We keep getting asked by feed and fertiliser plants for a machine that stacks their filled bags on pallets, so the bagging crew can stop doing it by hand. I want us to build a complete palletizing line, about 20 a year. The bags are 25 kg, 600 x 400 mm and 155 mm thick once flat, but they arrive lumpy, on a belt that ends 1,050 mm above the floor. Sixty go on a 1,200 x 1,000 x 144 mm wooden pallet (ISO 6780, about 22 kg), so 1,500 kg of bags. The layers have to interlock, and no bag may hang more than 20 mm over the edge. Each pallet gets a 1,060 x 720 mm card sheet under the bags. We need 700 bags an hour. Nobody should have to load empty pallets more than once an hour, or sheets more than once a shift. Full pallets go on to the customer's roller conveyor, 510 mm high.

These halls are dusty and tight. Keep it inside 16.5 m long, 7.5 m wide and 4.8 m high, and under 10 tonnes. When a bag jams, people must be able to get to it without a ladder. There is 380 V, 50 Hz and 6 bar air on site. The customer puts up the fence, and the control cabinet stands apart.

We want to sell it for around 120,000 euros, so it can't cost us more than about 75,000 to build. You have our own shop for turning, milling, welding, cutting, folding and painting, and the usual suppliers around us for castings, forgings, extrusions, mouldings, gears, heat treatment, plating and catalogue parts.

---

**What 700 bags an hour asks**

One bag arrives every 5.1 s. Five bags fill a 1,200 x 1,000 mm layer: three turned side by side and two end to end. Twelve layers make sixty bags and a load 144 + 12 x 155 = 2,004 mm high. That leaves 25.7 s for a layer and about 12 pallets an hour. Every other layer is turned by 180° so that the joints cross.

**Build the layer high and lower the pallet**

A robot could place single bags, but nothing would then press the layer to the pallet's size. A low-level machine would raise each finished layer. For the last one, a 0.2 m/s hoist travels 1,849 mm up and back, which takes 18 s before any pushing or releasing. So layers form at one fixed height and the pallet sinks 155 mm at a time.

The stack sets that height. On 510 mm rollers its top is at 2,514 mm. The ledges above it start at 2,589 mm, and the stripper frame stands on them, which puts the bag belts at 2,800 mm.

The bag line runs beside the pallet line, 1,920 mm away. End to end, the belts could start only beyond the open stripper plates. That adds 2.1 m and makes the line 17.0 m long.

**Getting bags up and flat**

The incline rises 1.76 m at 36°. At 20° it would take 2.4 m more floor and break the length limit. At 36° a bag needs a friction coefficient of 0.73, so the belt is rough-top rubber with pairs of studs. Two bags pull 2 x 25 x 9.81 x sin 36° = 290 N, and the drive gives about 1.3 kN.

Two belts then squeeze the bag flat. Two self-locking jacks, 700 mm apart, set a gap of 80 to 250 mm and keep the upper belt level while a bag runs under one end.

**Turning and placing each bag**

The pattern needs bags set over by 200 and 300 mm as well as turned. A fixed turning post cannot do both. A clamp on a ±350 mm traverse can. At a friction coefficient of 0.5, rubbing on the belt takes about 24 N m to turn a bag, and the servo gearmotor gives 85 N m. The paddles swing up about 69°, so their edges clear the bag by over 30 mm and it leaves underneath.

**Pushing, squaring and dropping the layer**

The pusher sweeps 125 kg sideways. At a friction coefficient of 0.5 that takes 610 N, against 1.7 kN from the drive. Its rollers are only 200 mm apart along the track, so a pinion on each side, on one shaft, keeps it square. The blade lifts 200 mm and returns 60 mm above the next bags.

The layer lands on two 9.5 mm stainless plates. One plate would need twice the 700 mm stroke and twice the 1.4 s. Opposite runs of one toothed belt pull the two apart equally. Side plates can close to 1,160 mm, and the pusher and back plate to 982 mm, so the layer is pressed on all four sides before it drops.

**The lift**

Load, pallet and a carriage of about 205 kg weigh (1,500 + 22 + 205) x 9.81 = 16.9 kN. One 1,150 N m gearmotor on an 86.4 mm sprocket radius gives 13.3 kN, which is too little. Two, one at each end of a common shaft, give 26.6 kN. A counterweight for the carriage and half the load would weigh about 955 kg and use most of the mass margin, so there is none.

Each 20B chain carries 8.5 kN against a breaking load of 95 kN. Four S355 arms, 203 mm deep, sink between the pallet rollers with 11.6 mm on each side. If only two of them carry the load, each sees 7.5 kN x 849 mm / 84,400 mm³ = 75 MPa.

The overhung load puts about 15 kN x 0.81 m / 0.6 m / 2 = 10 kN on each guide roller. The tracks sit on welded, anchored posts, whose spacing can vary by an estimated 5 mm at worst. The frame is too large to machine in one setting, so shims under the rollers set 0.3 mm of end play at assembly.

**Pallets and sheets**

The dispenser holds 15 pallets. It lifts 14 of them and a carriage of about 200 kg: (14 x 22 + 200) x 9.81 = 5.0 kN. The 125 mm cylinder gives 5.8 kN after friction. Four suction cups carry a sheet from a 1,280 mm stack to the pallet. A screw raises the stack as it shrinks.

**Making twenty a year**

At this volume and price no casting pattern or die pays. Frames are mostly sawn S235 tube and channel with laser-cut plates, welded and painted. Conveyor sides are laser-cut and folded. Drums are tube with turned discs and journals welded in. The stripper plates, squaring plates and pusher blade are stainless 304, since paint would wear off. The back plate, the stop bar and the fixed plate that the layer crosses are painted, and will need touching up; they must become stainless too. Lift sprockets and pinions are C45.

Bearings, cylinders, chains, belts, rollers, ball screws and gearmotors are bought. One gearmotor and chain drive each roller bed, so 61 rollers need four drives. Twelve of the 21 gearmotors share one size, 0.75 kW at 19:1.

**Cables, assembly and service**

Motor cables, sensor leads and air hoses run in trays to one terminal box on a rear post, where the cabinet plugs in. Free loops feed the moving carriages.

The tower goes up first, then the roller beds. The lift carriage is lowered into its tracks from above, and its top stops are then screwed on. The stripper frame is welded in above its arms afterwards, so the carriage cannot be hoisted straight out later without cutting that frame free. Bolted joints must replace the frame's welds to the tower and to the fixed plate that the layer crosses. Belts, dispenser, stripper, pusher, turner and sheet placer follow. Belt tails sit on screw take-ups. A walkway at 2,100 mm, reached by stairs, puts the deck belts 700 mm above its floor.

**Check against the brief**

The changes that are still asked for below are not in the model that follows yet; all must be in it before its release.

- **700 bags an hour:** to be tested. Strokes at rated speed take about 2.2 s a bag at the turner and 6.6 s a layer at the stripper. A pallet change takes about 23 s, close to one layer's time, before the sheet is placed. The buffer belt must then hold bags back.
- **Sixty bags, 1,500 kg:** to be tested. Drive, chains and arms hold by static calculation, but the fatigue of the welds at the arms' roots and in the lift shaft has to be worked out, and the guide rollers' rating must be confirmed with the supplier.
- **Interlocking layers:** to be tested. The turner can set bags for both patterns. Without an end stop the two rows could not close up beside each other, and the pusher would have to sweep them in turn, so a stop bar stands across the last deck belt's far end. The belt slides on under the bags that it holds. At a friction coefficient of 0.5 the bags hold it back with up to 610 N and its slider bed with as much again, which makes 1.2 kN, against 1.3 kN from the drive. That leaves under a tenth to spare on an assumed friction, so this belt needs a stronger gearmotor or a slicker bed, sized from measured friction.
- **Overhang of 20 mm:** to be tested. The back plate stands 8 mm outside the pallet, and the drop adds scatter.
- **Sheet under the bags:** to be tested. The cups stop 48 mm above the raised pallet, so the sheet falls that far.
- **Pallets for an hour:** met, 15 against 12. Fifteen pallets of 30 kg would overload the dispenser, so their stack stops at 12, which still lasts an hour: (11 x 30 + 200) x 9.81 = 5.2 kN.
- **Sheets for a shift:** met. About 94 are needed, and the stack allows 13 mm for each.
- **Size:** met as drawn, at about 14.85 x 6.6 x 4.3 m against 16.5 x 7.5 x 4.8 m. The longer walkway and its stairs must be laid out within these limits.
- **Under 10 t:** estimated at 8.7 t without the longer walkway, to be weighed with it.
- **Belt and conveyor heights:** met at the outfeed, where the rollers are at 510 mm. The infeed is to be tested: the incline's belt starts at about 1,037 mm, but its 22 mm studs pass about 9 mm above the level of the feeding belt.
- **Supply:** met, 380 V and 6 bar.
- **Dust:** partly met. Gearmotors and jacks are at least IP55, and the drum, pallet-roller and lift-shaft bearings are sealed. Two shaft seals, one below and one above, keep dust out of the turner's taper bearings, and the screw nuts and guide blocks have wiper seals. The ball screws, racks and guide shafts themselves are open and need cleaning; bellows or covers for them have to be added. Feed dust can explode, so the buyer must say whether any hall is an explosion zone, which the electrical and the moving parts would then have to suit.
- **Jams without a ladder:** missed in part. The walkway serves the turning belt, the buffer belt and about half of the last deck belt, but not the stripper plates, the entry end of the flattener, the spacing belt or the top of the incline. At the turner, people reach in through a 464 mm opening. The walkway must run on to the top of the incline, widened toward the narrower belts, which lie 0.7 m from its present line, with the stairs beyond, and round the outfeed side to the stripper, stopping beside the full pallets' path; the added mass and cost have to be worked out. Bags out of reach from there are dropped onto the lift and lowered under hold-to-run control.
- **Cost:** not costed. Sawn and laser-cut frames, shared gearmotors and one drive per roller bed serve it. Shop hours and suppliers' prices, longer walkway included, have to be added up against the 75,000 euros.

Other weak spots remain. ISO 14122-3 asks for walkway rails 1,100 mm high. The top rail across the far end sits 38 mm below the long ones, so those stand at 1,140 mm and it reaches 1,102 mm. Toe boards rise 122 mm above the floor along both sides, and 127 mm across the far end. The standard also wants a stair's going plus twice its rise to be 600 to 660 mm, but 175 + 2 x 175 makes 525 mm. The stairs must get ten rises of 210 mm, which give 630 mm at the same 45°, and deeper treads. There is no rail between the walkway and the deck belts. Hinged rails must close that side, and how to split its 3.8 m into gates that can swing over a walkway 0.7 m wide has to be worked out. The lift has no locking pin for work beneath it. Each side must get one that can hold the full 16.9 kN. Where it can engage clear of the guide rollers, and how the controls know that it is in, have to be worked out; until then nobody may work beneath the raised lift. The sheet table's gearmotor could press 53 kN through its screw, so the inverter keeps a 5 kN limit. A slipping hub set to 8 N m (5 kN x 10 mm / 2π) must back it up, with a brake on the screw itself to hold the table if the hub wears. The screw's ends and the mountings for both have to be worked out.

design.py (build123d, millimetres) builds the pieces and their assembly, and ends with product, the parts list, where each made piece names the folder of its shop programs. Its other words: bodies: what moves as one, the first standing still; joins: how the copies of a body hold; joints: a tree, each at 0 in the pose drawn; stops: copies that meet at the end of a range; loops: pins that close a linkage; couples: gears, screws, belts and cables; cables: drawn only; order: each copy with the way it comes from, and how far; show: about six seconds of the product at work; stands: false if it is held, hung or bolted down; mounted: what a wall, door or bench holds; carries: the load of its use; yearly: how many are made in a year; spec: the ratings, loads, sizes and flows of such a product; drives: what moves each axis; tools: tool points with their payload. Part 1 of 6:

FILE: design.py
"""High-level bag palletizer with pallet dispenser, slip-sheet placer and pallet conveyor.

X runs against the pallet flow, Y toward the walkway, Z up. The origin lies on the floor under the pallet on the lift.
"""

from collections import defaultdict, namedtuple
from contextlib import contextmanager
from functools import cache
from math import acos, asin, atan2, cos, degrees, hypot, pi, radians, sin, tan
from types import SimpleNamespace

from build123d import *


X, Y, Z = Vector(1, 0, 0), Vector(0, 1, 0), Vector(0, 0, 1)
SIDES = (-1, 1)
ON_FACE = (Align.CENTER, Align.CENTER, Align.MIN)


def grid(dx, dy, x=0, y=0):
    """The corners of a rectangle about x, y; two points if it has no width or height."""
    return sorted({(x + i * dx / 2, y + j * dy / 2) for i in SIDES for j in SIDES})


def sized(spots, d):
    return [(x, y, d) for x, y in spots]


# ---- Stock
INCH = 25.4
T2, T3, T5, T6, T8, T10, T13, T16, T19, T25 = 1.9, 3.04, 4.76, 6.35, 7.94, 9.53, 12.7, 15.88, 19.05, 25.4  # sheet and plate
Section = namedtuple("Section", "w h wall")
POST = Section(6 * INCH, 6 * INCH, 5)
BEAM = Section(4 * INCH, 6 * INCH, 4)
SQUARE_4 = Section(4 * INCH, 4 * INCH, 4)
SQUARE_3 = Section(3 * INCH, 3 * INCH, 4)
SQUARE_2 = Section(2 * INCH, 2 * INCH, 4)
SQUARE_1 = Section(1.5 * INCH, 1.5 * INCH, 3)
TRACK = Section(3 * INCH, 1.5 * INCH, INCH / 4)  # channel for the combined rollers
CLEAR = {4: 4.5, 5: 5.5, 6: 6.6, 8: 9, 10: 11, 12: 13.5, 16: 17.5, 20: 22, 24: 26}  # ISO 273 medium
PITCH = {4: 0.7, 5: 0.8, 6: 1, 8: 1.25, 10: 1.5, 12: 1.75, 16: 2, 18: 1, 20: 2.5, 24: 3}
TAP_RUNOUT = 2  # pitches of core hole under a blind thread
SLIP = 0.02  # off a shaft that slides into a hub
ROLLER_PLAY = 0.6  # between a roller and the flanges of a rolled channel
PLAY = 0.3  # round a piece that is welded into a cut hole

# ---- Materials and finishes
S235, S355, C45, STAINLESS, SHAFTING = "mild steel S235", "structural steel S355", "steel C45", "stainless steel 304", "hardened shaft steel"
# The shafting is sold case-hardened to 60 HRC, ground and chromed; its soft core takes the tap. It is sawn to the span measured on the weldment.
BLUE, NAVY, OCHRE, YELLOW = "#1a62ad paint", "#0d3560 paint", "#c08f12 paint", "#c9d012 paint"
TURQUOISE, TEAL, GREY, LIGHT = "#12a6c6 paint", "#2b9ca8 paint", "#8d8b90 paint", "#d5d5d2 paint"
ZINC, BLACK = "zinc steel", "blackened steel"

# ---- What the line handles
PALLET_L, PALLET_W, PALLET_H, BOARD = 1200, 1000, 144, 22
BAG_L, BAG_W, BAG_H = 600, 400, 155
DECK, LINE_Y = 2800, 1920  # top and centre line of the bag belts
ROLLER_TOP = 510

# ---- Bought units
Key = namedtuple("Key", "shaft w h depth hub length")  # DIN 6885 A
KEY_30, KEY_70 = Key(30, 8, 7, 4, 3.3, 36), Key(70, 20, 12, 7.5, 4.9, 70)
Gearbox = namedtuple("Gearbox", "key start width half motor_d motor_l arm screw")  # start: from the mounting face to the case
SMALL_DRIVE = Gearbox(KEY_30, 62, 120, 70, 156, 260, 110, 12)
MEDIUM_DRIVE = SMALL_DRIVE._replace(motor_d=176, motor_l=350)
SERVO_DRIVE = SMALL_DRIVE._replace(motor_d=120, motor_l=230)
LIFT_DRIVE = Gearbox(KEY_70, 30, 190, 115, 196, 430, 260, 20)
BEARING_BOLTS, BEARING_START, BEARING_END = grid(117, 0), 2, 40  # UCFL206
BEARING_HOLES = [(0, 0, 42), *sized(BEARING_BOLTS, 12)]
DRIVE_HOLES = [*BEARING_HOLES, (0, -SMALL_DRIVE.arm, 12)]
QUILL_END = SMALL_DRIVE.start + SMALL_DRIVE.width + 2
ARM_SEAT = 4  # spot face for the screw of a torque arm
QUILL_KEY = 120  # middle of the key in a hollow shaft
FLANGE_BOLTS = grid(80, 170)
FLANGE_HOLES = [(0, 0, 50), *sized(FLANGE_BOLTS, 10)]
WHEEL_SEAT, WHEEL_W = -T10 - 3, 44  # shoulder of a solid output shaft behind the flange's face; length of the hubs on it
WHEEL_MID = WHEEL_SEAT - WHEEL_W / 2
FOOT_H = 110  # levelling foot, floor to the leg's cap

# ---- Guides, toothed belts, gears and cylinders
SHAFT_D, BLOCK_H, BLOCK_L, BLOCK_BOLTS = 2 * INCH, 54, 260, grid(200, 108)  # twin linear pillow block
ROD_D, BUSH_D, BUSH_L, BUSH_BOLTS = INCH, 40, 112, grid(58, 0)  # long flanged plain bearing
BLOCK_FOOT, COLLAR_L = 15.5, 20
TRACK_ROLLER_R = TRACK.w / 2 - TRACK.wall - ROLLER_PLAY / 2
ROLLER_SHOULDER = 4  # from a track's flanges to the shoulder of its roller
LIFT_SHIM, PUSHER_SHIM, TABLE_SHIM = T3, T3, 1.52  # nominal, between a roller's shoulder and its cheek
LIFT_SHIM_D, TRACK_SHIM_D = 72, 42  # as wide as the shoulders
BUFFER_L, BUFFER_H, BUFFER_BOLTS = 50, 24, grid(26, 26)
PULLEY_R, TOOTHED_T, TOOTHED_W, PULLEY_PITCH_R = 62.75, 4.5, 32, 400 / 2 / pi  # AT10, 40 teeth
CLAMP_SCREWS, CLAMP_BASE = grid(60, 56), 10
IDLER_SLOT = [(0, 0, 40, CLEAR[16], 0)]  # the belt is tensioned along it
MODULE, PINION_TEETH, PINION_FACE, RACK_BAR = 4, 22, 26, INCH
PINION_R = MODULE * PINION_TEETH / 2
SCREW_D, NUT_BOLTS = 40, grid(56, 56)  # ball screws
NUT_HOLES = [(0, 0, 46), *sized(NUT_BOLTS, 8)]
Ram = namedtuple("Ram", "bore side bolts screw rod tip stroke nose")  # ISO 15552; nose: how far the rod stands out when drawn in
BLADE_RAM = Ram(63, 75, 56.5, 8, 20, 10, 200, 90)
SHEET_RAM = BLADE_RAM._replace(stroke=450)
FINGER_RAM = Ram(100, 110, 89, 10, 25, 12, 90, 80)
PADDLE_RAM = Ram(50, 65, 46.5, 8, 20, 10, 100, 50)
GAP_RAM = BLADE_RAM._replace(stroke=170, nose=60)
STACK_RAM = Ram(125, 140, 110, 12, 32, 16, 300, 350)
RAM_CAP, PISTON_L = 40, 30

# ---- Goods on the line
OUTFEED_X, FULL_LAYERS, LIFT_LAYERS = -3620, 12, 6
INCLINE_BAGS = (790, 2380)  # from the upper drum
BAG_STEP = 450
LEVEL_BAGS, GROUPED_AT = ((1900, -150), (4230, 0), (7200, 0)), (-50, 40)  # from the bag line

# ---- Tower and deck frame
TOWER_X, DECK_X = 925, 3950
FRONT_Y, MIDDLE_Y, REAR_Y, NOSE_Y = -900, 980, 2860, -2200
TOWER_TOP, DECK_TOP = 4070, 3720
HALF = POST.w / 2
BASE_PLATE, ANCHOR_PITCH = 350, 270  # four M16 floor anchors
TOP_RAIL = Section(6 * INCH, 3 * INCH, INCH / 4)  # two back to back make an H
RAIL_Z = TOWER_TOP - TOP_RAIL.w / 2
BEARER_TOP = 2570  # the deck belts lie on it
LEDGE, LEDGE_TOP = Section(4 * INCH, 2 * INCH, 5), 2640  # the stripper frame lies on it, and the full pallet leaves under it
PUSHER_BEAM_Z, SIDE_BEAM_Z = 3480, 3110
TIE = Section(2 * INCH, 6 * INCH, 5)
TIE_Y = FRONT_Y - BASE_PLATE / 2 + TIE.w / 2 + 6
BAY = REAR_Y - MIDDLE_Y - POST.w

# ---- Pallet conveyor
ROLLER_D, ROLLER_PITCH, ROLLER_AXLE = 76, 150, 20
ROLLER_Z = ROLLER_TOP - ROLLER_D / 2
Bed = namedtuple("Bed", "rollers legs drive_x")  # legs and drive from the bed's middle
OUTFEED_BED, LIFT_BED, SHORT_BED = Bed(20, (-770, -220, 1180), 450), Bed(19, (-1100, -50, 1000), 560), Bed(11, (-565, 565), 0)
BEDS = {"outfeed bed": OUTFEED_BED, "lift bed": LIFT_BED, "dispenser bed": SHORT_BED, "loading bed": SHORT_BED}
BED_START, BED_GAP = -4275, 16
BED_END = BED_START + ROLLER_PITCH * sum(bed.rollers for bed in BEDS.values())
LIFT_BED_X = BED_START + ROLLER_PITCH * (OUTFEED_BED.rollers + LIFT_BED.rollers / 2)
BED_Y, BED_FLANGE, BED_TOP, BED_DEPTH, LIFT_BED_DEPTH = 545, 45, 508, 185, 320  # BED_Y: inner face of a side
BED_LEG = Section(4 * INCH, 2 * INCH, 4)
BED_LEG_Y = BED_Y + BED_FLANGE - BED_LEG.h / 2
BED_TIE_Z, GUARD_Y, GUARD_SCREW_Y = 155, 10, 27
GUARD_SLOT = 3  # between centres, under the heads of the guards' screws
BED_CHAIN_Y, BED_DRIVE_Z = 525, 285  # 08B chain along the rear side
SMALL_CHAIN_H, SMALL_CHAIN_W, SMALL_TOOTH_W, SMALL_TOOTH_H = 12, 14, 7, 9  # ISO 606 08B-1
ROLLER_SPROCKET_R, BED_SPROCKET_R = 22.5, 24.5  # 14 and 15 teeth, under the chain's plates
SNUB_R, SNUBS, SNUB_TAKE_UP = 25, grid(170, 0, y=45), 30  # they wrap the chain 135 degrees round its sprocket
ARM = Section(2 * INCH, 8 * INCH, 4)
ARM_XS, ARM_LOW = (-525, -225, 225, 525), 495  # the lift's arms sink between the rollers

# ---- Lift
ARM_TOP, ARM_HIGH = 1680, 2620
LIFT_TRACK = Section(5.25 * INCH, 2 * INCH, INCH / 2)
LIFT_BEAM = Section(4 * INCH, 8 * INCH, INCH / 4)
LIFT_CHEEK_X = TOWER_X - HALF - LIFT_TRACK.h - ROLLER_SHOULDER - LIFT_SHIM  # outer face of the carriage
LIFT_CHEEK_W, LIFT_CHEEK_FOOT = 140, -12
LIFT_CHEEK_H, LIFT_ROLLER_ZS = 720, (60, 660)  # from the underside of the arms
PILLOW_H, PILLOW_BOLTS, PILLOW_RING = 79.4, grid(210, 0), (-30, 44)  # UCP214
SHAFT_Z = TOWER_TOP + T25 + PILLOW_H
CHAIN_X, CHAIN_PITCH, CHAIN_ROLLER, CHAIN_H, CHAIN_W, SPROCKET_TEETH = 660, 31.75, 19.05, 26, 36, 17  # ISO 606 20B-1
SPROCKET_R = CHAIN_PITCH / 2 / sin(pi / SPROCKET_TEETH)
SPROCKET_W, TOOTH_W, TOOTH_TIP, HUB_SCREW_Z = 80, 18, 10, 26
SPROCKET_HUB, FLANK_ANGLE = 140, 30  # ISO 606 hub and tooth gap for 17 teeth
IDLER_Z, CHAIN_TAKE_UP, LUG_W, LUG_T, COMB_TEETH = 140, 40, 1.25 * INCH, 7 * INCH / 8, 5
KEEPER_GAP = CHAIN_H + 1  # the chain lies with play between the lugs and its keeper
TOP_STOP_L, TOP_STOP_H, TOP_STOP_BOLTS = 60, 9 * INCH / 8, grid(40, 0)
SHAFT_TUBE, SHAFT_TUBE_WALL, JOURNAL_X = 3.5 * INCH, INCH / 2, 590
LIFT_MOTOR_X = TOWER_X + HALF + T25

# ---- Bag belts
DRUM_D, DRUM_WALL, BELT_T, DRUM_GAP = 5 * INCH, 4, 3, 155  # DRUM_GAP: from one belt's tail to the next one's head
DRUM_Z = DECK - BELT_T - DRUM_D / 2
SLIM, NARROW, WIDE = 600, 700, 1560  # between the sides
SIDE_TOP, SIDE_IN, SIDE_FLANGE = DRUM_D / 2 - 1, 85, 35
LOW_SIDE, DEEP_SIDE = 145, DRUM_Z + SIDE_TOP - BEARER_TOP
CHEEK_OUT, CHEEK_END, NUT_BAR_X, TAKE_UP = T5 + T13, 250, 155, 30
CHEEK_SCREWS = grid(70, 0, NUT_BAR_X)
STUD_D, STUD_H, STUD_Y, STUD_PITCH = 40, 22, 90, 400  # pairs of studs keep the bags from sliding down the incline
JOURNAL_D, JOURNAL_IN, DRUM_CLEAR = 1.5 * INCH - PLAY, 52, 6
Belt = namedtuple("Belt", "length inner side panels")  # length: between the drums
GROUPING, SHORT_DECK = Belt(1890, WIDE, DEEP_SIDE, 3), Belt(1230, WIDE, DEEP_SIDE, 2)
FLATTENER, PRESS = Belt(2300, NARROW, LOW_SIDE, 2), Belt(2300, NARROW, DEEP_SIDE, 2)
SPACING, INCLINE = Belt(1350, NARROW, LOW_SIDE, 1), Belt(3000, SLIM, 130, 2)
GROUPING_X = -740  # head drums
ROW_STOP_X, ROW_STOP_Z = -660, 2895  # ROW_STOP_X: the face that the bags run against, clear of the pusher's blade
BUFFER_X = GROUPING_X + GROUPING.length + DRUM_GAP
TURNING_X = BUFFER_X + SHORT_DECK.length + DRUM_GAP
FLATTENER_X = TURNING_X + SHORT_DECK.length + DRUM_GAP
SPACING_X = FLATTENER_X + FLATTENER.length + DRUM_GAP
INCLINE_X, INCLINE_ANGLE = SPACING_X + SPACING.length + DRUM_GAP + 20, 36
TURNING_MOTOR = (-397, -50)  # from the head drum: 31.5 pitches of the chain
GUARD_AT, GUARD_BOLTS = (10, -282), grid(80, 0, y=-124)  # from that motor

# ---- Infeed stand and flattener
STAND = Section(4.5 * INCH, 4.5 * INCH, 4)
STAND_XS, STAND_Y, STAND_NOSE = (5720, 7970), 500, 4950
STAND_TOP = DRUM_Z + SIDE_TOP - LOW_SIDE - SQUARE_2.h
SLEEPER_XS = (5200, 6150, 7000, 7700)
THIN_LEG_X, INCLINE_LEG_X, LEG_OUT = 4420, 9850, 22
GUIDE_Y, GUIDE_L, GUIDE_H, GUIDE_X, GUIDE_POSTS = 290, 1160, 125, 790, (650, 950)
HOOP_D, HOOP_H, HOOP_R, HOOP_Y = INCH, 280, 3 * INCH, SLIM / 2 + LEG_OUT
UPRIGHT_XS, HEAD_FRAME, HEAD_TOP = (5060, 5810), (4750, 6000), 3570
HEAD_RAIL = Section(4 * INCH, 2 * INCH, 5)
HANGER_XS, HANGER_Y, HANGER_Z = (4840, 5920), 372, 3330
PRESS_X = (sum(HANGER_XS) - PRESS.length) / 2
GAP_RANGE = (80, 250)
JACK_PITCH = 700  # two jacks keep the head level while a bag runs under one end

# ---- Pallet dispenser
STACK_X, STACK_PALLETS = 3220, 15
STACK_LIFT = STACK_RAM.stroke / 2
MAST = Section(6 * INCH, 4 * INCH, 4)
MAST_X, MAST_Y, MAST_TOP, MAST_FOOT, MAST_TOE_X = 2440, 800, 2290, 60, 3390
FORK_CHEEK_Y = MAST_Y - MAST.h / 2 - TRACK.h - 5  # outer face of the carriage
FORK_ROLLER_ZS, FORK_ARM_Z, FORK_BEAM_Z = (700, 1300), 675, 1290
FORK_ARM = Section(2 * INCH, 4 * INCH, 4)
FINGER_Y, FINGER_Z, FINGER_REACH, FINGER_XS = 568, 800, 108, (STACK_X - 230, STACK_X + 230)
FINGER_SHAFT_XS = (2440, 3540)  # faces of its bearings
LEVER_R, LEVER_X, RAM_EYE = 100, MAST_X + BEAM.w / 2, 45
STACK_RAM_X = MAST_X - BEAM.w / 2 - 85
CORNER_GUIDE_ZS = (900, 2620)

# ---- Stripper and squaring plates
OUTRIGGER = Section(3 * INCH, 6 * INCH, 4)
OUTRIGGER_X, OUTRIGGER_Y = 2160, 670  # inner faces of the frame
OUTRIGGER_TOP = LEDGE_TOP + OUTRIGGER.h
STRIPPER_L, STRIPPER_W, STRIPPER_Z, STRIPPER_STROKE = 700, 1300, DECK - 5 - T10, 700  # STRIPPER_Z: underside
STRIPPER_SHAFT_Y, STRIPPER_SHAFT_X = 580, 170
STRIPPER_SHAFT_L = STRIPPER_L + STRIPPER_STROKE - 2 * STRIPPER_SHAFT_X
STRIPPER_PULLEY_X, STRIPPER_PULLEY_Z, JAW_X = 1930, 2905, 100
BRIDGE_X, BRIDGE_Z = 1120, 2866  # underside of the bridges that carry the squaring drives
SQUARING_STROKE, SQUARING_Z, SQUARING_ROD_Y, SQUARING_ROD_L, SQUARING_PINION_X = 170, 2990, 330, 1300, 1235
SQUARING_GAP = 150  # to the layer; the rest of the stroke squeezes it
SQUARING_X = PALLET_L / 2 + SQUARING_GAP

# ---- Pusher
PUSHER_Y, PUSHER_Z, PUSHER_STROKE = 2640, 3340, 2020  # middle of the carriage, at the rear
TRACK_PAD_T = T10
PUSHER_TRACK_X = TOWER_X - HALF - TRACK_PAD_T
PUSHER_CHEEK_X = PUSHER_TRACK_X - TRACK.h - ROLLER_SHOULDER - PUSHER_SHIM
PUSHER_RACK_X = PUSHER_CHEEK_X + ROLLER_SHOULDER + RACK_BAR / 2  # in line with the pinion
PUSHER_WHEELBASE = 200
PUSHER_SHAFT_Z = TRACK.w / 2 + RACK_BAR - MODULE + PINION_R
PUSHER_BEAM = Section(3 * INCH, 5.5 * INCH, 4)
PUSHER_BEAM_AT, PUSHER_MOTOR_X = (-20, -50), 60
BLADE_L, BLADE_H, BLADE_Y, BLADE_RODS = 1300, 170, -112, grid(780, 0)
CABLE_ARM_X, CABLE_ARM = -330, [(0, 0, 0), (0, 190, 0), (-130, 370, 0), (-300, 370, 0)]
BLADE_REACH = 34  # from the rods to the face
BLADE_TOP = DECK + 15 + BLADE_H

# ---- Bag turner
GANTRY_XS, GANTRY_Y, GANTRY_LOW = (2440, 3660), 945, 3260  # side plates; GANTRY_Y: their inner faces from the bag line
TRAVERSE_XS, TRAVERSE_Z, TRAVERSE_SCREW_X, TRAVERSE_STROKE = (2610, 3420), 3385, 3000, 350
TURNER_X, TURNER_CARRIAGE_W = 3170, 270
TURNER_Z = TRAVERSE_Z + BLOCK_H + T13  # top of the carriage
CONE_D, CONE_W, CONE_SPAN = 62, 17.25, 100  # ISO 355 30206
HOUSING_BOLTS = grid(78, 78)
TURNER_HEAD_Z = 3075  # underside of the head plate
NECK_D, NECK_WALL = 2.5 * INCH, INCH / 4
HEAD_CHEEK_X, HINGE_Y, HINGE_Z = 50, 175, TURNER_HEAD_Z - 19  # the paddles swing up, so that a turned bag leaves under them
PADDLE_LEVER, PADDLE_SQUEEZE, PADDLE_L = 80, 10, 560  # PADDLE_SQUEEZE: the stroke that is left when they touch the bag
PIVOT_BUSH_D, EAR_GAP = 22, 0.55

# ---- Slip-sheet magazine and placer
MAGAZINE_X, MAGAZINE_YS, MAGAZINE_TOP = 640, (-2160, -1270), 3080
SHEET_L, SHEET_W, SHEET_Y, SHEET_STACK = 1060, 720, -1715, 1280
TABLE_Z, TABLE_RANGE, TABLE_ROLLER_ZS = 1290, (-650, 1390), (-50, 200)
TABLE_CHEEK_X = MAGAZINE_X - SQUARE_4.w / 2 - TRACK.h - ROLLER_SHOULDER - TABLE_SHIM
TABLE_SCREW_Y, TABLE_SCREW_ZS = MAGAZINE_YS[1] + 105, (340, MAGAZINE_TOP + T13)
PLACER_SHAFT_X, PLACER_Z, PLACER_END_Y = 280, 3978, 650
PLACER_BELT_X, PLACER_PULLEY_YS = -95, (NOSE_Y - 190, PLACER_END_Y - 110)
PLACER_DECK_Z, PLACER_RODS = 3490, grid(340, 0)
SHEET_FINGER_ZS, CAP_BOLTS = (2820, 3030), grid(44, 0)  # the top sheet is kept at the lower arm
CUPS, CUP_DROP, HOSE_ARM_X = grid(620, 330), 90, 320

# ---- Walkway and stairs
WALK_XS, WALK_YS, WALK_Z = (250, 5330), (3020, 3720), 2100  # WALK_YS: backs of the side channels
WALK_POST_XS = (1360, 3380, 5160)
WALK_SIDE, STRINGER = Section(6 * INCH, 2 * INCH, 4), Section(8 * INCH, 2 * INCH, 4)
RISERS, TREAD_W = 12, 200
RAIL_H, KNEE_RAILS = 1140, (380, 720)  # the top rail across the far end sits one rail lower
RAIL_POST_XS, GATE_POST_XS = (290, 2150, 2290, 3780, 5285), (4100, 5285)
STAIR_POST_XS, HANDRAIL_D, HANDRAIL_H = (5440, 6450), 1.5 * INCH, 1250
STAIR_END_X = 7310

# ---- Terminal box, sensors and cable ways, all
BOX_SIDE, BOX_DEPTH, BOX_Z, BOX_BOLTS = 600, 230, 1350, grid(220, 500)
UNIT_L, UNIT_DEPTH, UNIT_BOLTS, UNIT_ROWS = 480, 60, grid(500, 0), {"motor": 160, "sensor": 0, "air": -160}
INLET_BOLTS, INLET_ROWS, RUN_DEPTH = [(-36, -55), (36, 55)], {"power": 80, "air": -160}, 165
TRAY_W, TRAY_H, LONG_TRAY, SHORT_TRAY, INFEED_TRAY_X = 130, 90, 2700, 1600, 5330
FLOOR_TRAY, LANE, CABLE_BEND, EARTH_AT = 1800, 12, 50, (-110, 85)
TAB_REACH, SENSOR_BACK, SENSOR_NOSE = 45, 20, 58
SWITCH_RAIL_X, SWITCH_RAIL_Y, SWITCH_RAIL_TOP = 717, TIE_Y + 6, 3250
SWITCH_GAP, SWITCH_LEAD, HOME_GAP = 4, 8, 7  # SWITCH_LEAD: the lift's cheek reaches a switch so far before its stop
BUTTON_BOLTS = grid(96, 0)
BOND_Z, BOND_REACH = 390, 150


# ======== Records of the build: each copy's place, body, joins and step

PIECES, PLACES, BODIES = {}, defaultdict(list), defaultdict(list, frame=[])
JOINS, ORDER, JOINTS, COUPLES, DRIVES, STOPS, LOOPS, CABLES, ANCHORED, TOOLS, CARRIES = ([] for _ in range(11))
PORTS = {}  # where each cable or hose ends: body, point, direction out of the part
NOW = SimpleNamespace(base=Location(), body="frame", steps=ORDER)


def piece(**entry):
    """Lists the piece of a make_ function under that function's name."""
    def enter(function):
        maker, folder = cache(function), function.__name__.removeprefix("make_")
        maker.title = folder.replace("_", " ").capitalize()
        PIECES[maker.title] = entry if "bought" in entry else {"folder": folder, **entry}
        return maker
    return enter


def made(finish, material=S235, **more):
    return piece(material=material, finish=finish, **more)


def bought(name, grams, finish=ZINC, material="steel", **more):
    return piece(bought=name, grams=grams, finish=finish, material=material, **more)


def thread(d, start, end, male=False):
    return {"male": male, "d": d, "pitch": PITCH[d], "from": list(start), "to": list(end)}


def at(x=0, y=0, z=0, up=Z, right=None):
    """A place whose own z runs along up and whose own x runs along right."""
    return Location(Plane((x, y, z), x_dir=(Y if abs(up.X) > 0.99 else X) if right is None else right, z_dir=up))


def point(x, y, z):
    return [round(v, 3) for v in (NOW.base * Pos(x, y, z)).position]


def heading(way):
    return [round(v, 6) for v in (NOW.base * Pos(way)).position - NOW.base.position]


@contextmanager
def within(place=Location(), body=None):
    """What follows is placed from this place, and moves with this body."""
    before = NOW.base, NOW.body
    NOW.base, NOW.body = NOW.base * place, body or NOW.body
    yield
    NOW.base, NOW.body = before


@contextmanager
def aside(name, way, travel=300):
    """What follows is built on the bench, and then comes in as one."""
    outer, NOW.steps = NOW.steps, []
    yield
    outer.append({"group": name, "steps": NOW.steps})
    NOW.steps = outer
    step(["@" + name], way, travel)


def step(names, way, travel=60):
    """way: a direction, a list of moves from the place outward, or how a belt or chain is closed in place."""
    if isinstance(way, str):
        NOW.steps.append({"put": names, "in_place": way})
    elif isinstance(way, list):
        NOW.steps.append({"put": names, "path": [heading(move) for move in way]})
    else:
        NOW.steps.append({"put": names, "from": heading(way), "travel": travel})


def join(name, **kinds):
    for kind, others in kinds.items():
        JOINS.extend([name, other, kind] for other in ([others] if isinstance(others, str) else others))


def put(maker, place=Location(), way=Z, travel=60, body=None, **kinds):
    """One more copy. It comes in from way; with None, together with the copy before it."""
    PLACES[maker.title].append(NOW.base * place)
    name = f"{maker.title}-{len(PLACES[maker.title])}"
    BODIES[body or NOW.body].append(name)
    join(name, **kinds)
    if way is None:
        NOW.steps[-1]["put"].append(name)
    else:
        step([name], way, travel)
    return name


def joint(name, kind, where=(0, 0, 0), axis=Z, **more):
    """The body of this name moves on the present one."""
    JOINTS.append({"name": name, "type": kind, "on": NOW.body, "moves": name, "at": point(*where), "axis": heading(axis), **more})
    return name


def drive(name, by, rated, peak, speed, brake=False):
    DRIVES.append({"joint": name, "by": list(by), "rated": round(rated), "peak": round(peak), "speed": round(speed), "brake": brake})


def stop(name, value, *between):
    STOPS.append({"joint": name, "at": round(value, 3), "between": list(between)})


def port(name, where, way):
    PORTS[name] = (NOW.body, point(*where), heading(way))


def corners(x0, x1, y0, y1):
    return [(x0, y0), (x1, y0), (x1, y1), (x0, y1)]


def centred(w, h):
    return corners(-w / 2, w / 2, -h / 2, h / 2)


# ======== The shapes that stock is cut to. Each piece keeps a note of its stock.

def drill(holes, blind=False):
    """Holes (mouth, direction, diameter, depth) in the piece being built; those of a thread's size are tapped. blind: those along z end in their core hole."""
    for mouth, way, d, depth in holes:
        add(Solid.make_cylinder(d / 2, depth, Plane(mouth, z_dir=way)), mode=Mode.SUBTRACT)
        if blind and d in PITCH and abs(way.Z) > 0.99:
            core, deep = d - PITCH[d], depth + TAP_RUNOUT * PITCH[d]
            add(Solid.make_cylinder(core / 2, deep, Plane(mouth, z_dir=way)), mode=Mode.SUBTRACT)
            add(Solid.make_cone(core / 2, 0, 0.3 * core, Plane(Vector(mouth) + way * deep, z_dir=way)), mode=Mode.SUBTRACT)


def noted(builder, **stock):
    part = builder.part
    part.stock = stock
    return part


def sawn(section, length, mitres=(0, 0), holes=()):
    """A length of stock along z; a mitre slants the cut across x."""
    kind, w, h, wall = section["type"], section.get("w", section.get("d")), section.get("h"), section.get("wall")
    with BuildPart() as bar:
        with BuildSketch(Plane.XY.offset(-2 * w)):
            if kind in ("round", "tube"):
                Circle(w / 2)
                if wall:
                    Circle(w / 2 - wall, mode=Mode.SUBTRACT)
            elif kind == "box":
                RectangleRounded(w, h, section["r"])
                RectangleRounded(w - 2 * wall, h - 2 * wall, section["r"] - wall, mode=Mode.SUBTRACT)
            elif kind == "rect":
                Rectangle(w, h)
            elif kind == "channel":
                Rectangle(w, h, align=(Align.CENTER, Align.MIN))
                with Locations((0, wall)):
                    Rectangle(w - 2 * wall, h, align=(Align.CENTER, Align.MIN), mode=Mode.SUBTRACT)
            else:
                Polygon((0, 0), (w, 0), (w, wall), (wall, wall), (wall, h), (0, h), align=None)
        extrude(amount=length + 4 * w)
        for z, mitre, keep in zip((0, length), mitres, (Keep.TOP, Keep.BOTTOM)):
            split(bisect_by=Plane((0, 0, z), z_dir=(-tan(radians(mitre)), 0, 1)), keep=keep)
        drill(holes, blind=True)
    return noted(bar, form="bar", section=section, length=length, mitres=mitres, holes=holes)


def box_tube(size, length, **cuts):
    return sawn({"type": "box", **size._asdict(), "r": 2 * size.wall}, length, **cuts)


def channel(size, length, **cuts):
    return sawn({"type": "channel", **size._asdict()}, length, **cuts)


def angle_bar(size, length, **cuts):
    return sawn({"type": "angle", **size._asdict()}, length, **cuts)


def flat_bar(w, h, length, **cuts):
    return sawn({"type": "rect", "w": w, "h": h}, length, **cuts)


def round_tube(d, wall, length, **cuts):
    return sawn({"type": "tube", "d": d, "wall": wall}, length, **cuts)


def round_bar(d, length, tapped=None, **cuts):
    ends = [((0, 0, 0), Z, tapped, 2 * tapped), ((0, 0, length), -Z, tapped, 2 * tapped)] if tapped else []
    return sawn({"type": "round", "d": d}, length, holes=ends + cuts.pop("holes", []), **cuts)


def openings(holes=(), slots=(), windows=()):
    """Round holes (x, y, d), slots (x, y, length, width, angle) and windows (corners) as one sketch."""
    with BuildSketch() as cut:
        for x, y, d in holes:
            with Locations((x, y)):
                Circle(d / 2)
        for x, y, length, width, turn in slots:
            with Locations((x, y)):
                SlotCenterToCenter(length, width, rotation=turn)
        for window in windows:
            Polygon(*window, align=None)
    return cut.sketch


def plate(outline, t, holes=(), slots=(), windows=(), r=0):
    """A flat piece on z = 0. A corner (x, y, radius) has its own radius, the others r."""
    with BuildPart() as flat:
        with BuildSketch() as blank:
            Polygon(*[c[:2] for c in outline], align=None)
            for x, y, radius in ((*c, r)[:3] for c in outline):
                if radius:
                    fillet(blank.vertices().sort_by_distance((x, y, 0))[0], radius)
        extrude(amount=t, dir=Z)
        if holes or slots or windows:
            extrude(openings(holes, slots, windows), amount=t, dir=Z, mode=Mode.SUBTRACT)
    return noted(flat, form="plate", t=t, holes=[((x, y, t), -Z, d, t) for x, y, d in holes])


def folded(length, width, t, flanges, holes=(), slots=(), windows=(), drilled=(), bend=1.25):
    """A web on z = 0, centred, with a flange turned up at its -y and +y edge (0: none). Sizes are outside, the inside radius is bend x t."""
    low, high = flanges
    profile = [(-width / 2, 0), (width / 2, 0)]
    profile += [(width / 2, high), (width / 2 - t, high), (width / 2 - t, t)] if high else [(width / 2, t)]
    profile += [(t - width / 2, t), (t - width / 2, low), (-width / 2, low)] if low else [(-width / 2, t)]
    radius = bend * t
    with BuildPart() as sheet:
        with BuildSketch(Plane.YZ) as section:
            Polygon(*profile, align=None)
            for side, flange in zip(SIDES, flanges):
                if flange:
                    fillet(section.vertices().sort_by_distance((side * (width / 2 - t), t, 0))[0], radius)
                    fillet(section.vertices().sort_by_distance((side * width / 2, 0, 0))[0], radius + t)
        extrude(amount=length / 2, both=True)
        if holes or slots or windows:
            extrude(openings(holes, slots, windows), amount=max(flanges), dir=Z, mode=Mode.SUBTRACT)
        drill(drilled)
    return noted(sheet, form="folded", t=t, width=width, flanges=flanges, radius=radius, holes=[*(((x, y, 0), Z, d, t) for x, y, d in holes), *drilled])


def turned(outside, bore=(), holes=(), keyseats=(), keyway=None, edge=0.8):
    """A round piece about z. outside and bore: steps (diameter, from, to); keyseats: (key, z of its middle) on +x. Ends have lead-ins."""
    with BuildPart() as part:
        for steps, mode in ((outside, Mode.ADD), (bore, Mode.SUBTRACT)):
            for d, start, end in steps:
                with Locations((0, 0, start)):
                    Cylinder(d / 2, end - start, align=ON_FACE, mode=mode)
        rims = part.edges().filter_by(GeomType.CIRCLE).group_by(Axis.Z)
        chamfer(rims[0] + rims[-1], edge)
        for key, z in keyseats:
            with BuildSketch(Plane((key.shaft / 2 - key.depth, 0, z), x_dir=Z, z_dir=X)):
                SlotOverall(key.length, key.w)
            extrude(amount=key.h, mode=Mode.SUBTRACT)
        if keyway:
            add(hub_keyway(keyway), mode=Mode.SUBTRACT)
        drill(holes, blind=True)
    return noted(part, form="round", outside=outside, bore=bore, holes=holes, keyseats=keyseats, keyway=keyway, edge=edge)


def hub_keyway(key):
    return Solid.make_box(key.shaft / 2 + key.hub, key.w, 2000, Plane((0, -key.w / 2, -1000)))


def block(x0, x1, y0, y1, z0, z1, r=0, mode=Mode.ADD):
    """A block in the piece being built, with its edges along z rounded."""
    solid = Solid.make_box(x1 - x0, y1 - y0, z1 - z0, Plane((x0, y0, z0)))
    add(solid.fillet(r, solid.edges().filter_by(Axis.Z)) if r else solid, mode=mode)


def boss(d, start, way, length, mode=Mode.ADD):
    add(Solid.make_cylinder(d / 2, length, Plane(start, z_dir=way)), mode=mode)


def wrapped(wheels, grow):
    """The face that a taut band encloses round wheels (x, y, radius), listed anticlockwise; a wheel with a negative radius lies outside it."""
    spans = []
    for (x0, y0, r0), (x1, y1, r1) in zip(wheels, wheels[1:] + wheels[:1]):
        turn = atan2(y1 - y0, x1 - x0) - acos((r0 - r1) / hypot(x1 - x0, y1 - y0))
        out = Vector(cos(turn), sin(turn))
        spans.append((Vector(x0, y0) + out * (r0 + grow), Vector(x1, y1) + out * (r1 + grow)))
    with BuildSketch() as inside:
        with BuildLine():
            for (start, end), (following, _) in zip(spans, spans[1:] + spans[:1]):
                Line(start, end)
                TangentArc(end, following, tangent=end - start)
        make_face()
    return inside.sketch


def band(wheels, thick, wide, groove=None):
    """A closed belt or chain that lies on the wheels; groove (width, depth) is the room between a chain's plates."""
    with BuildPart() as loop:
        extrude(wrapped(wheels, thick), amount=wide / 2, both=True)
        extrude(wrapped(wheels, 0), amount=wide / 2, both=True, mode=Mode.SUBTRACT)
        if groove:
            extrude(wrapped(wheels, groove[1]), amount=groove[0] / 2, both=True, mode=Mode.SUBTRACT)
    return loop.part


# ======== Standard parts

def hexagon(flats, z0, z1, mode=Mode.ADD):
    rim = Wire.make_polygon([Vector(flats / 2 / cos(pi / 6), 0, z0).rotate(Axis.Z, 60 * k) for k in range(6)])
    add(Solid.extrude(Face(rim), Z * (z1 - z0)), mode=mode)


@cache
def make_cap_screw(d, length):
    head, socket = {4: (7, 3), 5: (8.5, 4), 6: (10, 5), 8: (13, 6), 10: (16, 8), 12: (18, 10), 16: (24, 14), 20: (30, 17)}[d]
    with BuildPart() as screw:
        Cylinder(head / 2, d, align=ON_FACE)
        boss(d, (0, 0, 0), -Z, length)
        hexagon(socket, 0.45 * d, d, Mode.SUBTRACT)
    return screw.part


def screws(d, length, spots=((0, 0),), z=0, place=Location(), way=Z):
    """Cap screws whose heads bear at z and whose shanks point to -z. All screws and studs are set with medium threadlocker, which no join names"""
    size = SimpleNamespace(title=f"Cap screw M{d}x{length}")
    PIECES[size.title] = {"bought": f"ISO4762 M{d}x{length}"}
    with within(place):
        return [put(size, Pos(x, y, z), None if k else way, length + 5) for k, (x, y) in enumerate(spots)]


def grub(d, length):
    with BuildPart() as screw:
        boss(d, (0, 0, 0), -Z, length)
        hexagon(d / 2, -d / 2, 0, Mode.SUBTRACT)
    return screw.part


@piece(bought="ISO4026 M6x8")
def make_set_screw():
    return grub(6, 8)


@piece(bought="ISO4026 M12x35")
def make_hub_screw():
    return grub(12, 35)


@piece(bought="ISO7380 M10x25")
def make_button_screw():
    with BuildPart() as screw:
        Cylinder(8.75, 5.5, align=ON_FACE)
        fillet(screw.edges().group_by(Axis.Z)[-1], 4.5)
        boss(10, (0, 0, 0), -Z, 25)
        hexagon(6, 2, 5.5, Mode.SUBTRACT)
    return screw.part


def set_screw(shaft, z, body=None, way=Y):
    return put(make_set_screw, at(*(way * (shaft / 2 + 8) + Z * z), way), way, 30, body)


def hex_nut(d, flats, h):
    with BuildPart() as nut:
        hexagon(flats, 0, h)
        Hole(d / 2)
    return nut.part


@piece(bought="ISO4032 M16")
def make_lock_nut():
    return hex_nut(16, 24, 14.8)


@piece(bought="ISO4032 M20")
def make_idler_nut():
    return hex_nut(20, 30, 18)


def parallel_key(key):
    with BuildPart() as part:
        with BuildSketch(Plane((key.shaft / 2 - key.depth, 0, 0), x_dir=Z, z_dir=X)):
            SlotOverall(key.length, key.w)
        extrude(amount=key.h)
    return part.part


@bought("parallel key DIN 6885 A 8 x 7 x 36", 15, "steel")
def make_key():
    return parallel_key(KEY_30)


@made(ZINC)
def make_end_washer():
    return turned([(1.75 * INCH - 1, 0, 6)], [(CLEAR[10], 0, 6)], edge=0.5)


@bought("levelling foot M16 x 130, base 100", 650, threads=[thread(16, (0, 0, 30), (0, 0, 150), True)])
def make_levelling_foot():
    with BuildPart() as foot:
        with BuildSketch(Plane.XZ):
            Polygon((0, 0), (50, 0), (50, 8), (16, 24), (12, 30), (8, 30), (8, 150), (0, 150), align=None)
        revolve(axis=Axis.Z)
        drill([((36, 0, 0), Z, CLEAR[10], 30), ((36, 0, 9), Z, 21, 30)])  # for a floor anchor
    return foot.part


def leg_cap(w, h):
    return plate(centred(w - 4, h - 4), T10, [(0, 0, 16)], r=6)


def level(x, y, cap_z=FOOT_H):
    """A levelling foot and its lock nut in a leg's cap."""
    put(make_lock_nut, Pos(x, y, cap_z - 14.8), -Z, 20)
    ANCHORED.append(put(make_levelling_foot, Pos(x, y, 0), -Z, 160))


# ======== Bearings and gearmotors

FLANGE_BEARING = "flange bearing unit UCFL206, sealed"


@bought(FLANGE_BEARING, 600, GREY, "cast iron")
def make_bearing_housing():
    with BuildPart() as housing:
        (left, _), (right, _) = BEARING_BOLTS
        extrude(wrapped([(left, 0, 15.5), (0, -1, 39), (right, 0, 15.5), (0, 1, 39)], 0), amount=13, dir=Z)
        Cylinder(38, 31, align=ON_FACE)
        Hole(31)
        with Locations(*BEARING_BOLTS):
            Hole(7)
    return housing.part


def bearing_insert(bore, collar, outer, start, end, screw_z):
    with BuildPart() as ring:
        boss(collar, (0, 0, start), Z, end - start)
        boss(outer - 0.06, (0, 0, start + (end - start) / 6), Z, (end - start) / 2)
        Hole(bore / 2)
        drill([((0, 0, screw_z), Y, 6, collar)])
    return ring.part


@bought(FLANGE_BEARING, 320, "steel", threads=[thread(6, (0, 15, 35.5), (0, 22.5, 35.5))])
def make_bearing_insert():
    return bearing_insert(30, 45, 62, BEARING_START, BEARING_END, 35.5)


def flange_bearing(turning, travel=200):
    """On the face z = 0, round a shaft of the turning body."""
    put(make_bearing_housing, travel=travel)
    put(make_bearing_insert, way=None, body=turning)
    screws(12, 25, BEARING_BOLTS, 13)
    set_screw(30 - SLIP, 35.5, turning)


def motor_gland(size):
    """The mouth of the cable gland on a gearmotor's terminal box; it looks along +x."""
    return (size.half + 190, 0, size.start + size.width / 2 + size.motor_d / 2 + 20)


def gearmotor_case(size, flange=False, hand=1):
    """A right-angle gearmotor with its output along z and its motor along +x, with an output flange or a torque arm that ends on z = 0."""
    mid, neck, r = size.start + size.width / 2, size.half + 20, size.motor_d / 2
    with BuildPart() as case:
        block(-size.half, neck, -size.half, size.half, size.start, size.start + size.width - 6, size.half / 3)
        boss(1.5 * size.half, (0, 0, size.start), Z, size.width)  # bearing cover
        for x, y in grid(1.4 * size.half, 1.4 * size.half):
            boss(size.half / 5, (x, y, size.start), Z, size.width)  # cover screws
        boss(1.5 * r, (neck, 0, mid), X, 20)
        boss(2 * r, (neck + 20, 0, mid), X, 12)  # motor flange
        with BuildSketch(Plane((neck + 32, 0, mid), x_dir=Y, z_dir=X)):
            Circle(r - 12)
            for k in range(8):
                Rectangle(2 * r - 4, 4, rotation=22.5 * k)  # cooling ribs
        extrude(amount=0.6 * size.motor_l)
        cowl = neck + 32 + 0.6 * size.motor_l
        boss(2 * r, (cowl, 0, mid), X, 0.4 * size.motor_l - 32)  # fan cowl
        chamfer(case.edges().group_by(Axis.X)[-1], 14)
        x, _, z = motor_gland(size)
        block(x - 130, x - 20, -50, 50, mid + r - 25, z + 22, 10)  # terminal box
        boss(24, (x, 0, z), -X, 20)
        if flange:
            block(-60, 60, -100, 100, 0, 10, 14)
            Cylinder(55, size.start, align=ON_FACE)
            with Locations(*FLANGE_BOLTS):
                Hole(CLEAR[10] / 2, 10)
        else:
            eye, pad = -hand * size.arm, size.screw / 2
            extrude(Pos(0, 0, size.start - pad) * wrapped([(0, 0, 0.8 * size.half), (0, eye, 2 * size.screw)], 0), amount=pad, dir=Z)
            boss(3 * size.screw, (0, eye, 0), Z, size.start)  # bush of the torque arm
            drill([((0, eye, 0), Z, CLEAR[size.screw], size.start), ((0, eye, size.start), -Z, 1.75 * size.screw, ARM_SEAT)])
        Hole(0.75 * size.key.shaft + 0.03)
        boss(2 * size.key.shaft, (0, 0, mid - 20.1), Z, 40.2, Mode.SUBTRACT)  # room of the output gear
    return case.part


def hollow_output(size, start):
    with BuildPart() as quill:
        boss(1.5 * size.key.shaft, (0, 0, start), Z, size.start + size.width + 2 - start)
        boss(2 * size.key.shaft - 1, (0, 0, size.start + size.width / 2 - 20), Z, 40)
        Cylinder(size.key.shaft / 2, 4 * size.width, mode=Mode.SUBTRACT)
        add(hub_keyway(size.key), mode=Mode.SUBTRACT)
    return quill.part


def solid_output(size):
    """An output shaft with its key and a tapped centre hole, DIN 332 D."""
    tip = WHEEL_SEAT - WHEEL_W + 1
    with BuildPart() as shaft:
        boss(1.5 * size.key.shaft, (0, 0, WHEEL_SEAT), Z, size.start + size.width - WHEEL_SEAT)
        boss(2 * size.key.shaft - 1, (0, 0, size.start + size.width / 2 - 20), Z, 40)
        boss(size.key.shaft - SLIP, (0, 0, tip), Z, WHEEL_W)
        add(Pos(0, 0, WHEEL_MID) * parallel_key(size.key))
        drill([((0, 0, tip), Z, 10, 24)])
    return shaft.part


OUTPUT_THREAD = [thread(10, (0, 0, WHEEL_SEAT - WHEEL_W + 1), (0, 0, WHEEL_SEAT - WHEEL_W + 25))]
BELT_MOTOR = "hollow-shaft brake gear motor 380 V 0.75 kW, 19:1, 74 rpm, 85 N m, IP55"
CHAIN_MOTOR = "flange gear motor 380 V 0.55 kW, 30:1, 47 rpm, 90 N m, IP55"
AXIS_MOTOR = "flange brake gear motor with encoder 380 V 0.75 kW, 19:1, 74 rpm, 85 N m, IP55"


@bought(BELT_MOTOR, 19000, GREY, "aluminium")
def make_belt_gearmotor():
    return gearmotor_case(SMALL_DRIVE)


@bought(BELT_MOTOR, 1500, "steel")
def make_belt_gearmotor_output():
    return hollow_output(SMALL_DRIVE, BEARING_END)


@bought(AXIS_MOTOR, 20000, GREY, "aluminium")
def make_axis_gearmotor():
    return gearmotor_case(SMALL_DRIVE, flange=True)


@bought(AXIS_MOTOR, 3000, "steel", threads=OUTPUT_THREAD)
def make_axis_gearmotor_output():
    return solid_output(SMALL_DRIVE)


def hang_gearmotor(turning, case=make_belt_gearmotor, output=make_belt_gearmotor_output, size=SMALL_DRIVE):
    """A hollow-shaft gearmotor on a keyed journal that comes out of the face z = 0."""
    put(make_key, Pos(0, 0, QUILL_KEY), X, 20, turning)
    pair = put(case, travel=160), put(output, way=None, body=turning)
    screws(12, 70, [(0, -size.arm)], size.start - ARM_SEAT)
    with within(Pos(0, 0, QUILL_END), turning):
        put(make_end_washer, travel=20)
        screws(10, 25, z=6)
    port(turning, motor_gland(size), X)
    return pair


def bolt_gearmotor(turning, wheel, case=make_axis_gearmotor, output=make_axis_gearmotor_output, way=Z):
    """A flange gearmotor on the face z = 0, with a keyed wheel behind the plate. Gives case, output and wheel."""
    joint(turning, "hinge")
    pair = put(case, way=way, travel=80), put(output, way=None, body=turning)
    screws(10, 20, FLANGE_BOLTS, 10)
    port(turning, motor_gland(SMALL_DRIVE), X)
    with within(at(0, 0, WHEEL_SEAT, -Z), turning):
        hub = put(wheel, travel=WHEEL_W + 2)
        put(make_end_washer, Pos(0, 0, WHEEL_W), travel=10)
        screws(10, 25, z=WHEEL_W + 6)
    return (*pair, hub)


# ======== Guides

def combined_roller(track, stud, stud_l):
    """A roller that runs between a channel's flanges, with a side roller in its face that is set against the web by an eccentric."""
    d, reach = track.w - 2 * track.wall - ROLLER_PLAY, track.h - track.wall + ROLLER_SHOULDER - 0.15
    with BuildPart() as roller:
        Cylinder(d / 3, 6, align=ON_FACE)
        boss(d, (0, 0, 6), Z, reach - 9)
        chamfer(roller.edges().group_by(Axis.Z)[-1], 2)
        Cylinder(d / 5, reach, align=ON_FACE)
        boss(stud, (0, 0, 0), -Z, stud_l)
    return roller.part


@bought("adjustable combined roller bearing 63 with stud M16 x 16", 600, "steel", threads=[thread(16, (0, 0, 0), (0, 0, -15.8), True)])
def make_track_roller():
    return combined_roller(TRACK, 16, 15.8)


@bought("adjustable combined roller bearing 63 with stud M16 x 35", 630, "steel", threads=[thread(16, (0, 0, 0), (0, 0, -35), True)])
def make_pusher_roller():
    return combined_roller(TRACK, 16, 35)


def roller_shim(d, stud, t):
    """It sets a carriage's end play. Its gauge is picked at assembly, from none to twice the nominal one, to the narrowest span measured between the welded tracks."""
    with BuildPart() as shim:
        with BuildSketch():
            Circle(d / 2)
        extrude(amount=t)
        Hole(CLEAR[stud] / 2)
    return noted(shim, form="plate", t=t, holes=[((0, 0, t), -Z, CLEAR[stud], t)])


def shimmed_roller(roller, shim, t):
    """On a cheek's face z = 0; the roller's stud clamps the shim."""
    put(shim, travel=20)
    return put(roller, Pos(0, 0, t))


@bought("steel buffer block with polyurethane face", 330, BLACK)
def make_track_buffer():
    return plate(centred(44, BUFFER_L), BUFFER_H, sized(BUFFER_BOLTS, CLEAR[6]), r=3)


def buffer_holes(*middles):
    return [((x, TRACK.wall, z + along), -Y, 6, TRACK.wall) for z in middles for x, along in BUFFER_BOLTS]


def track_buffer(track, z):
    """Screwed to the web, so that the carriage can be run out of its track."""
    with within(track * at(0, TRACK.wall, z, Y)):
        buffer = put(make_track_buffer, travel=150)
        screws(6, 30, BUFFER_BOLTS, BUFFER_H, way=[Z * 150])
    return buffer


@bought("twin linear ball bearing pillow block with wiper seals for a 2 inch shaft", 4200, YELLOW, "aluminium")
def make_slide_block():
    with BuildPart() as pillow:
        block(-BLOCK_L / 2, BLOCK_L / 2, -65, 65, 0, BLOCK_FOOT)
        block(-BLOCK_L / 2, BLOCK_L / 2, -42, 42, 0, BLOCK_H + 42)
        chamfer(pillow.edges().filter_by(Axis.X).group_by(Axis.Z)[-1], 20)
        boss(SHAFT_D + 0.05, (-BLOCK_L / 2, 0, BLOCK_H), X, BLOCK_L, Mode.SUBTRACT)
        with Locations(*BLOCK_BOLTS):
            Hole(CLEAR[10] / 2)
    return pillow.part


@bought("long flanged plain bearing with two self-lubricating bronze liners for a 1 inch shaft", 600, "steel")
def make_guide_bush():
    with BuildPart() as bush:
        block(-38, 38, -BUSH_D / 2 - 1, BUSH_D / 2 + 1, 0, 8, 14)
        Cylinder(BUSH_D / 2, BUSH_L, align=ON_FACE)
        Hole(ROD_D / 2 + 0.025)
        with Locations(*BUSH_BOLTS):
            Hole(CLEAR[6] / 2)
    return bush.part


def bush_holes(spots):
    return [hole for x, y in spots for hole in [(x, y, ROD_D + 3), *((x + u, y + v, 6) for u, v in BUSH_BOLTS)]]


def guide_bush(place):
    with within(place):
        bush = put(make_guide_bush)
        screws(6, 16, BUSH_BOLTS, 8)
    return bush


def collar(d):
    with BuildPart() as ring:
        Cylinder(d / 2 + 12, COLLAR_L, align=ON_FACE)
        Hole(d / 2)
        block(0, d, -1, 1, 0, COLLAR_L, mode=Mode.SUBTRACT)
    return ring.part


@bought("clamp collar with rubber buffer face for a 2 inch shaft", 330, BLACK)
def make_shaft_buffer():
    return collar(SHAFT_D)


@bought("clamp collar with rubber buffer face for a 1 inch shaft", 190, BLACK)
def make_rod_buffer():
    return collar(ROD_D)

def guide_shaft(maker, length, body, middle, stroke, way):
    """A shaft along x from 0 at the block's height, with its block at middle and a buffer at each end of the stroke. Gives block and buffers."""
    with aside(f"{body} guide {len(PLACES[maker.title]) + 1}", way, 150):
        shaft = put(maker, at(0, 0, BLOCK_H, X))
        pillow = put(make_slide_block, Pos(middle, 0, 0), -X, middle + BLOCK_L, body)
        first = put(make_shaft_buffer, at(middle + stroke[0] - BLOCK_L / 2, 0, BLOCK_H, -X), -X, length, clamp=shaft)
        last = put(make_shaft_buffer, at(middle + stroke[1] + BLOCK_L / 2, 0, BLOCK_H, X), X, length, clamp=shaft)
    return pillow, first, last


def buffered(name, stroke, guide):
    for value, buffer in zip(stroke, guide[1:]):
        stop(name, value, guide[0], buffer)


# ======== Toothed belts, racks and ball screws

def feed(turning, wheel, belt, slide, clamp, radius):
    """The slide is clamped to the belt or chain that runs on this wheel's pitch radius."""
    COUPLES.append({"follows": turning, "drive": slide, "ratio": degrees(1 / radius), "between": [wheel, clamp], "belt": belt})


@made(ZINC)
def make_clamp_plate():
    return plate(centred(90, 84), T6, sized(CLAMP_SCREWS, CLEAR[8]), r=6)


@bought("toothed clamp plate for belt 32 AT10", 230, "aluminium", "aluminium")
def make_belt_clamp():
    """Its teeth take the pull, and its two lands take the screws."""
    with BuildPart() as clamp:
        add(plate(centred(90, 84), CLAMP_BASE + TOOTHED_T, sized(CLAMP_SCREWS, CLEAR[8]), r=6))
        block(-45, 45, -TOOTHED_W / 2 - 1, TOOTHED_W / 2 + 1, CLAMP_BASE, CLAMP_BASE + TOOTHED_T, mode=Mode.SUBTRACT)
    return clamp.part


def clamp_belt(teeth_up):
    """On the face z = 0. A run whose teeth look down lies in the clamp, under a cover."""
    top = CLAMP_BASE + TOOTHED_T
    if teeth_up:
        clamp = put(make_belt_clamp, at(0, 0, top, -Z), travel=20)
        screws(8, 25, CLAMP_SCREWS, top)
    else:
        clamp = put(make_clamp_plate, Pos(0, 0, top), travel=20)
        screws(8, 30, CLAMP_SCREWS, top + T6)
    return clamp


def pulley_rim(z):
    boss(2 * PULLEY_R, (0, 0, z - WHEEL_W / 2), Z, WHEEL_W)  # teeth
    for side in SIDES:
        boss(2 * PULLEY_R + 10, (0, 0, z + side * (TOOTHED_W / 2 + 1)), Z * side, 2)


@bought("toothed pulley 32 AT10, 40 teeth, bore 30 with keyway", 1400, "aluminium", "aluminium")
def make_drive_pulley():
    with BuildPart() as pulley:
        pulley_rim(WHEEL_W / 2)
        Hole(KEY_30.shaft / 2)
        add(hub_keyway(KEY_30), mode=Mode.SUBTRACT)
    return pulley.part


IDLE_PULLEY = "idler pulley 32 AT10, 40 teeth, with sealed ball bearings"


@bought(IDLE_PULLEY, 1400, "aluminium", "aluminium")
def make_idle_pulley():
    with BuildPart() as pulley:
        pulley_rim(0)
        Hole(17)
        Cylinder(26.03, 30.2, mode=Mode.SUBTRACT)
    return pulley.part


def idler_core(bolt):
    with BuildPart() as core:
        Cylinder(16, 50)
        Cylinder(26, 30)
        Hole(bolt / 2 + 0.1)
    return core.part


@bought(IDLE_PULLEY, 450, "steel")
def make_idle_pulley_core():
    return idler_core(16)


def toothed_belt(span):
    return band([(0, 0, PULLEY_R), (span, 0, PULLEY_R)], TOOTHED_T, TOOTHED_W)  # teeth


def belt_drive(name, belt, idler_x):
    """A gearmotor on the face z = 0, an idler at idler_x and the belt round both. Gives the pulley's joint, the pulley and the belt."""
    *motor, pulley = bolt_gearmotor(name + " pulley", make_drive_pulley)
    with within(at(idler_x, 0, WHEEL_MID, -Z)):
        idling = joint(name + " idler", "hinge", axis=-Z)
        put(make_idle_pulley_core)
        idler = put(make_idle_pulley, way=None, body=idling)
        screws(16, 80, z=25)
        put(make_lock_nut, at(0, 0, -25 - T10, -Z), -Z, 30)
    loop = put(belt, Pos(min(idler_x, 0), 0, WHEEL_MID), "wound")
    COUPLES.append({"follows": idling, "drive": name + " pulley", "between": [idler, pulley], "belt": loop})
    drive(name, motor, 85e3 / PULLEY_PITCH_R, 150e3 / PULLEY_PITCH_R, 74 * 400 / 60, True)
    return name + " pulley", pulley, loop


@made(BLACK, C45)
def make_pinion():
    """A tooth points along +x."""
    base, root, tip = PINION_R * cos(radians(20)), PINION_R - 1.25 * MODULE, PINION_R + MODULE
    blank = turned([(50, 0, WHEEL_W - PINION_FACE), (2 * tip, WHEEL_W - PINION_FACE, WHEEL_W)], [(KEY_30.shaft, 0, WHEEL_W)], keyway=KEY_30)

    def flank(r, side):
        pressure = acos(min(base / r, 1))
        half = pi / 2 / PINION_TEETH + 0.1 / PINION_R + tan(pressure) - pressure - tan(radians(20)) + radians(20)
        half *= 0.72 if r < base else 1  # the hob's tip narrows the gap toward the root
        return r * cos(half), side * r * sin(half)

    radii = [base + (tip + 1 - base) * (k / 5) ** 1.5 for k in range(6)]
    with BuildSketch() as gap:
        with BuildLine():
            for side in SIDES:
                Spline([flank(r, side) for r in radii])
                Line(flank(root, side), flank(base, side))
            ThreePointArc(flank(root, -1), (root, 0), flank(root, 1))
            Line(flank(tip + 1, -1), flank(tip + 1, 1))
        make_face()
        fillet(gap.vertices().group_by(Axis.X)[0], 0.25 * MODULE)
    with BuildPart() as pinion:
        add(blank)
        with BuildSketch():
            with PolarLocations(0, PINION_TEETH, 180 / PINION_TEETH):
                add(gap.sketch)
        extrude(amount=WHEEL_W, dir=Z, mode=Mode.SUBTRACT)
    return noted(pinion, **blank.stock)


def rack(length, mesh, before, after, holes=()):
    """A bar along z with teeth toward +y, from before a gap at mesh to after it."""
    blank, pitch, top = flat_bar(RACK_BAR, RACK_BAR, length, holes=holes), pi * MODULE, RACK_BAR / 2
    gaps = [mesh + k * pitch for k in range(-int(before / pitch), int(after / pitch) + 1)]
    mouth, floor = (pitch / 4 + rise * MODULE * tan(radians(20)) for rise in (1, -1.25))
    with BuildPart() as bar:
        add(blank)
        with BuildSketch(Plane.YZ):
            flanks = [(top - depth, z + along) for z in gaps for depth, along in ((0, -mouth), (2.25 * MODULE, -floor), (2.25 * MODULE, floor), (0, mouth))]
            add(Face(Wire.make_polygon([*flanks, (top + 1, gaps[-1] + mouth), (top + 1, gaps[0] - mouth)])))
        extrude(amount=top, both=True, mode=Mode.SUBTRACT)
    return noted(bar, **blank.stock, gaps=gaps)


def ball_screw(span):
    """Between bearing faces at z = 0 and -span, with the drive end toward +z."""
    end = QUILL_END - 2
    return turned([(30 - SLIP, -span - BEARING_END - 3, -span - BEARING_START), (SCREW_D, -span - BEARING_START, BEARING_START), (30 - SLIP, BEARING_START, end)],
                  holes=[((0, 0, end), -Z, 10, 24)], keyseats=[(KEY_30, QUILL_KEY)])


SCREW_THREAD = [thread(10, (0, 0, QUILL_END - 2), (0, 0, QUILL_END - 26))]


def ball_nut():
    with BuildPart() as nut:
        Cylinder(49, 14, align=ON_FACE)
        Cylinder(31.5, 95, align=ON_FACE)
        Hole(SCREW_D / 2 + 0.05)
        with Locations(*NUT_BOLTS):
            Hole(CLEAR[8] / 2)
    return nut.part


def screw_drive(name, screw, nut, span, nut_z, lead, case, output):
    """The screw comes in along -z through its plates and its nut; the slide of this name runs along +z. Gives the motor's two parts."""
    turning = joint(name + " screw", "hinge")
    with within(Pos(0, 0, nut_z), name):
        rider = put(nut, way=[Z * 250, -X * 230])
        screws(8, 25, NUT_BOLTS, 14, way=[Z * 250, X * 400])
    spindle = put(screw, travel=span + 60, body=turning)
    COUPLES.append({"follows": turning, "drive": name, "ratio": -360 / lead, "between": [spindle, rider], "unit": True})
    with within(at(0, 0, -span, -Z)):
        flange_bearing(turning, 50)
    flange_bearing(turning)
    return hang_gearmotor(turning, case, output)


# ======== Cylinders

def ram_length(size):
    return size.stroke + PISTON_L + 2 * RAM_CAP


def eye(z, toward):
    block(-9.5, 9.5, -17, 17, *sorted((z, z + toward)))
    boss(34, (-9.5, 0, z), X, 19)
    boss(16.05, (-10, 0, z), X, 20, Mode.SUBTRACT)


def ram_barrel(size, pivot=0, motor=False):
    """The rod leaves the face z = 0 toward -z. pivot: a rear eye so far behind the cap."""
    length, s = ram_length(size), size.side / 2
    with BuildPart() as barrel:
        block(2 - s, s - 2, 2 - s, s - 2, 0, length, s / 3)
        for z in (0, length - RAM_CAP):
            block(-s, s, -s, s, z, z + RAM_CAP, 5)
            boss(16, (0, s, z + RAM_CAP / 2), Y, 14)  # fittings
        if motor:
            boss(70, (s + 33, 0, length - 150), Z, 150)
        if pivot:
            eye(length + pivot, -pivot)
        else:
            drill([((x, y, 0), Z, size.screw, 2 * size.screw) for x, y in grid(size.bolts, size.bolts)])
        boss(size.bore, (0, 0, RAM_CAP), Z, length - 2 * RAM_CAP, Mode.SUBTRACT)
        boss(size.rod + 0.06, (0, 0, 0), Z, RAM_CAP, Mode.SUBTRACT)
    return barrel.part
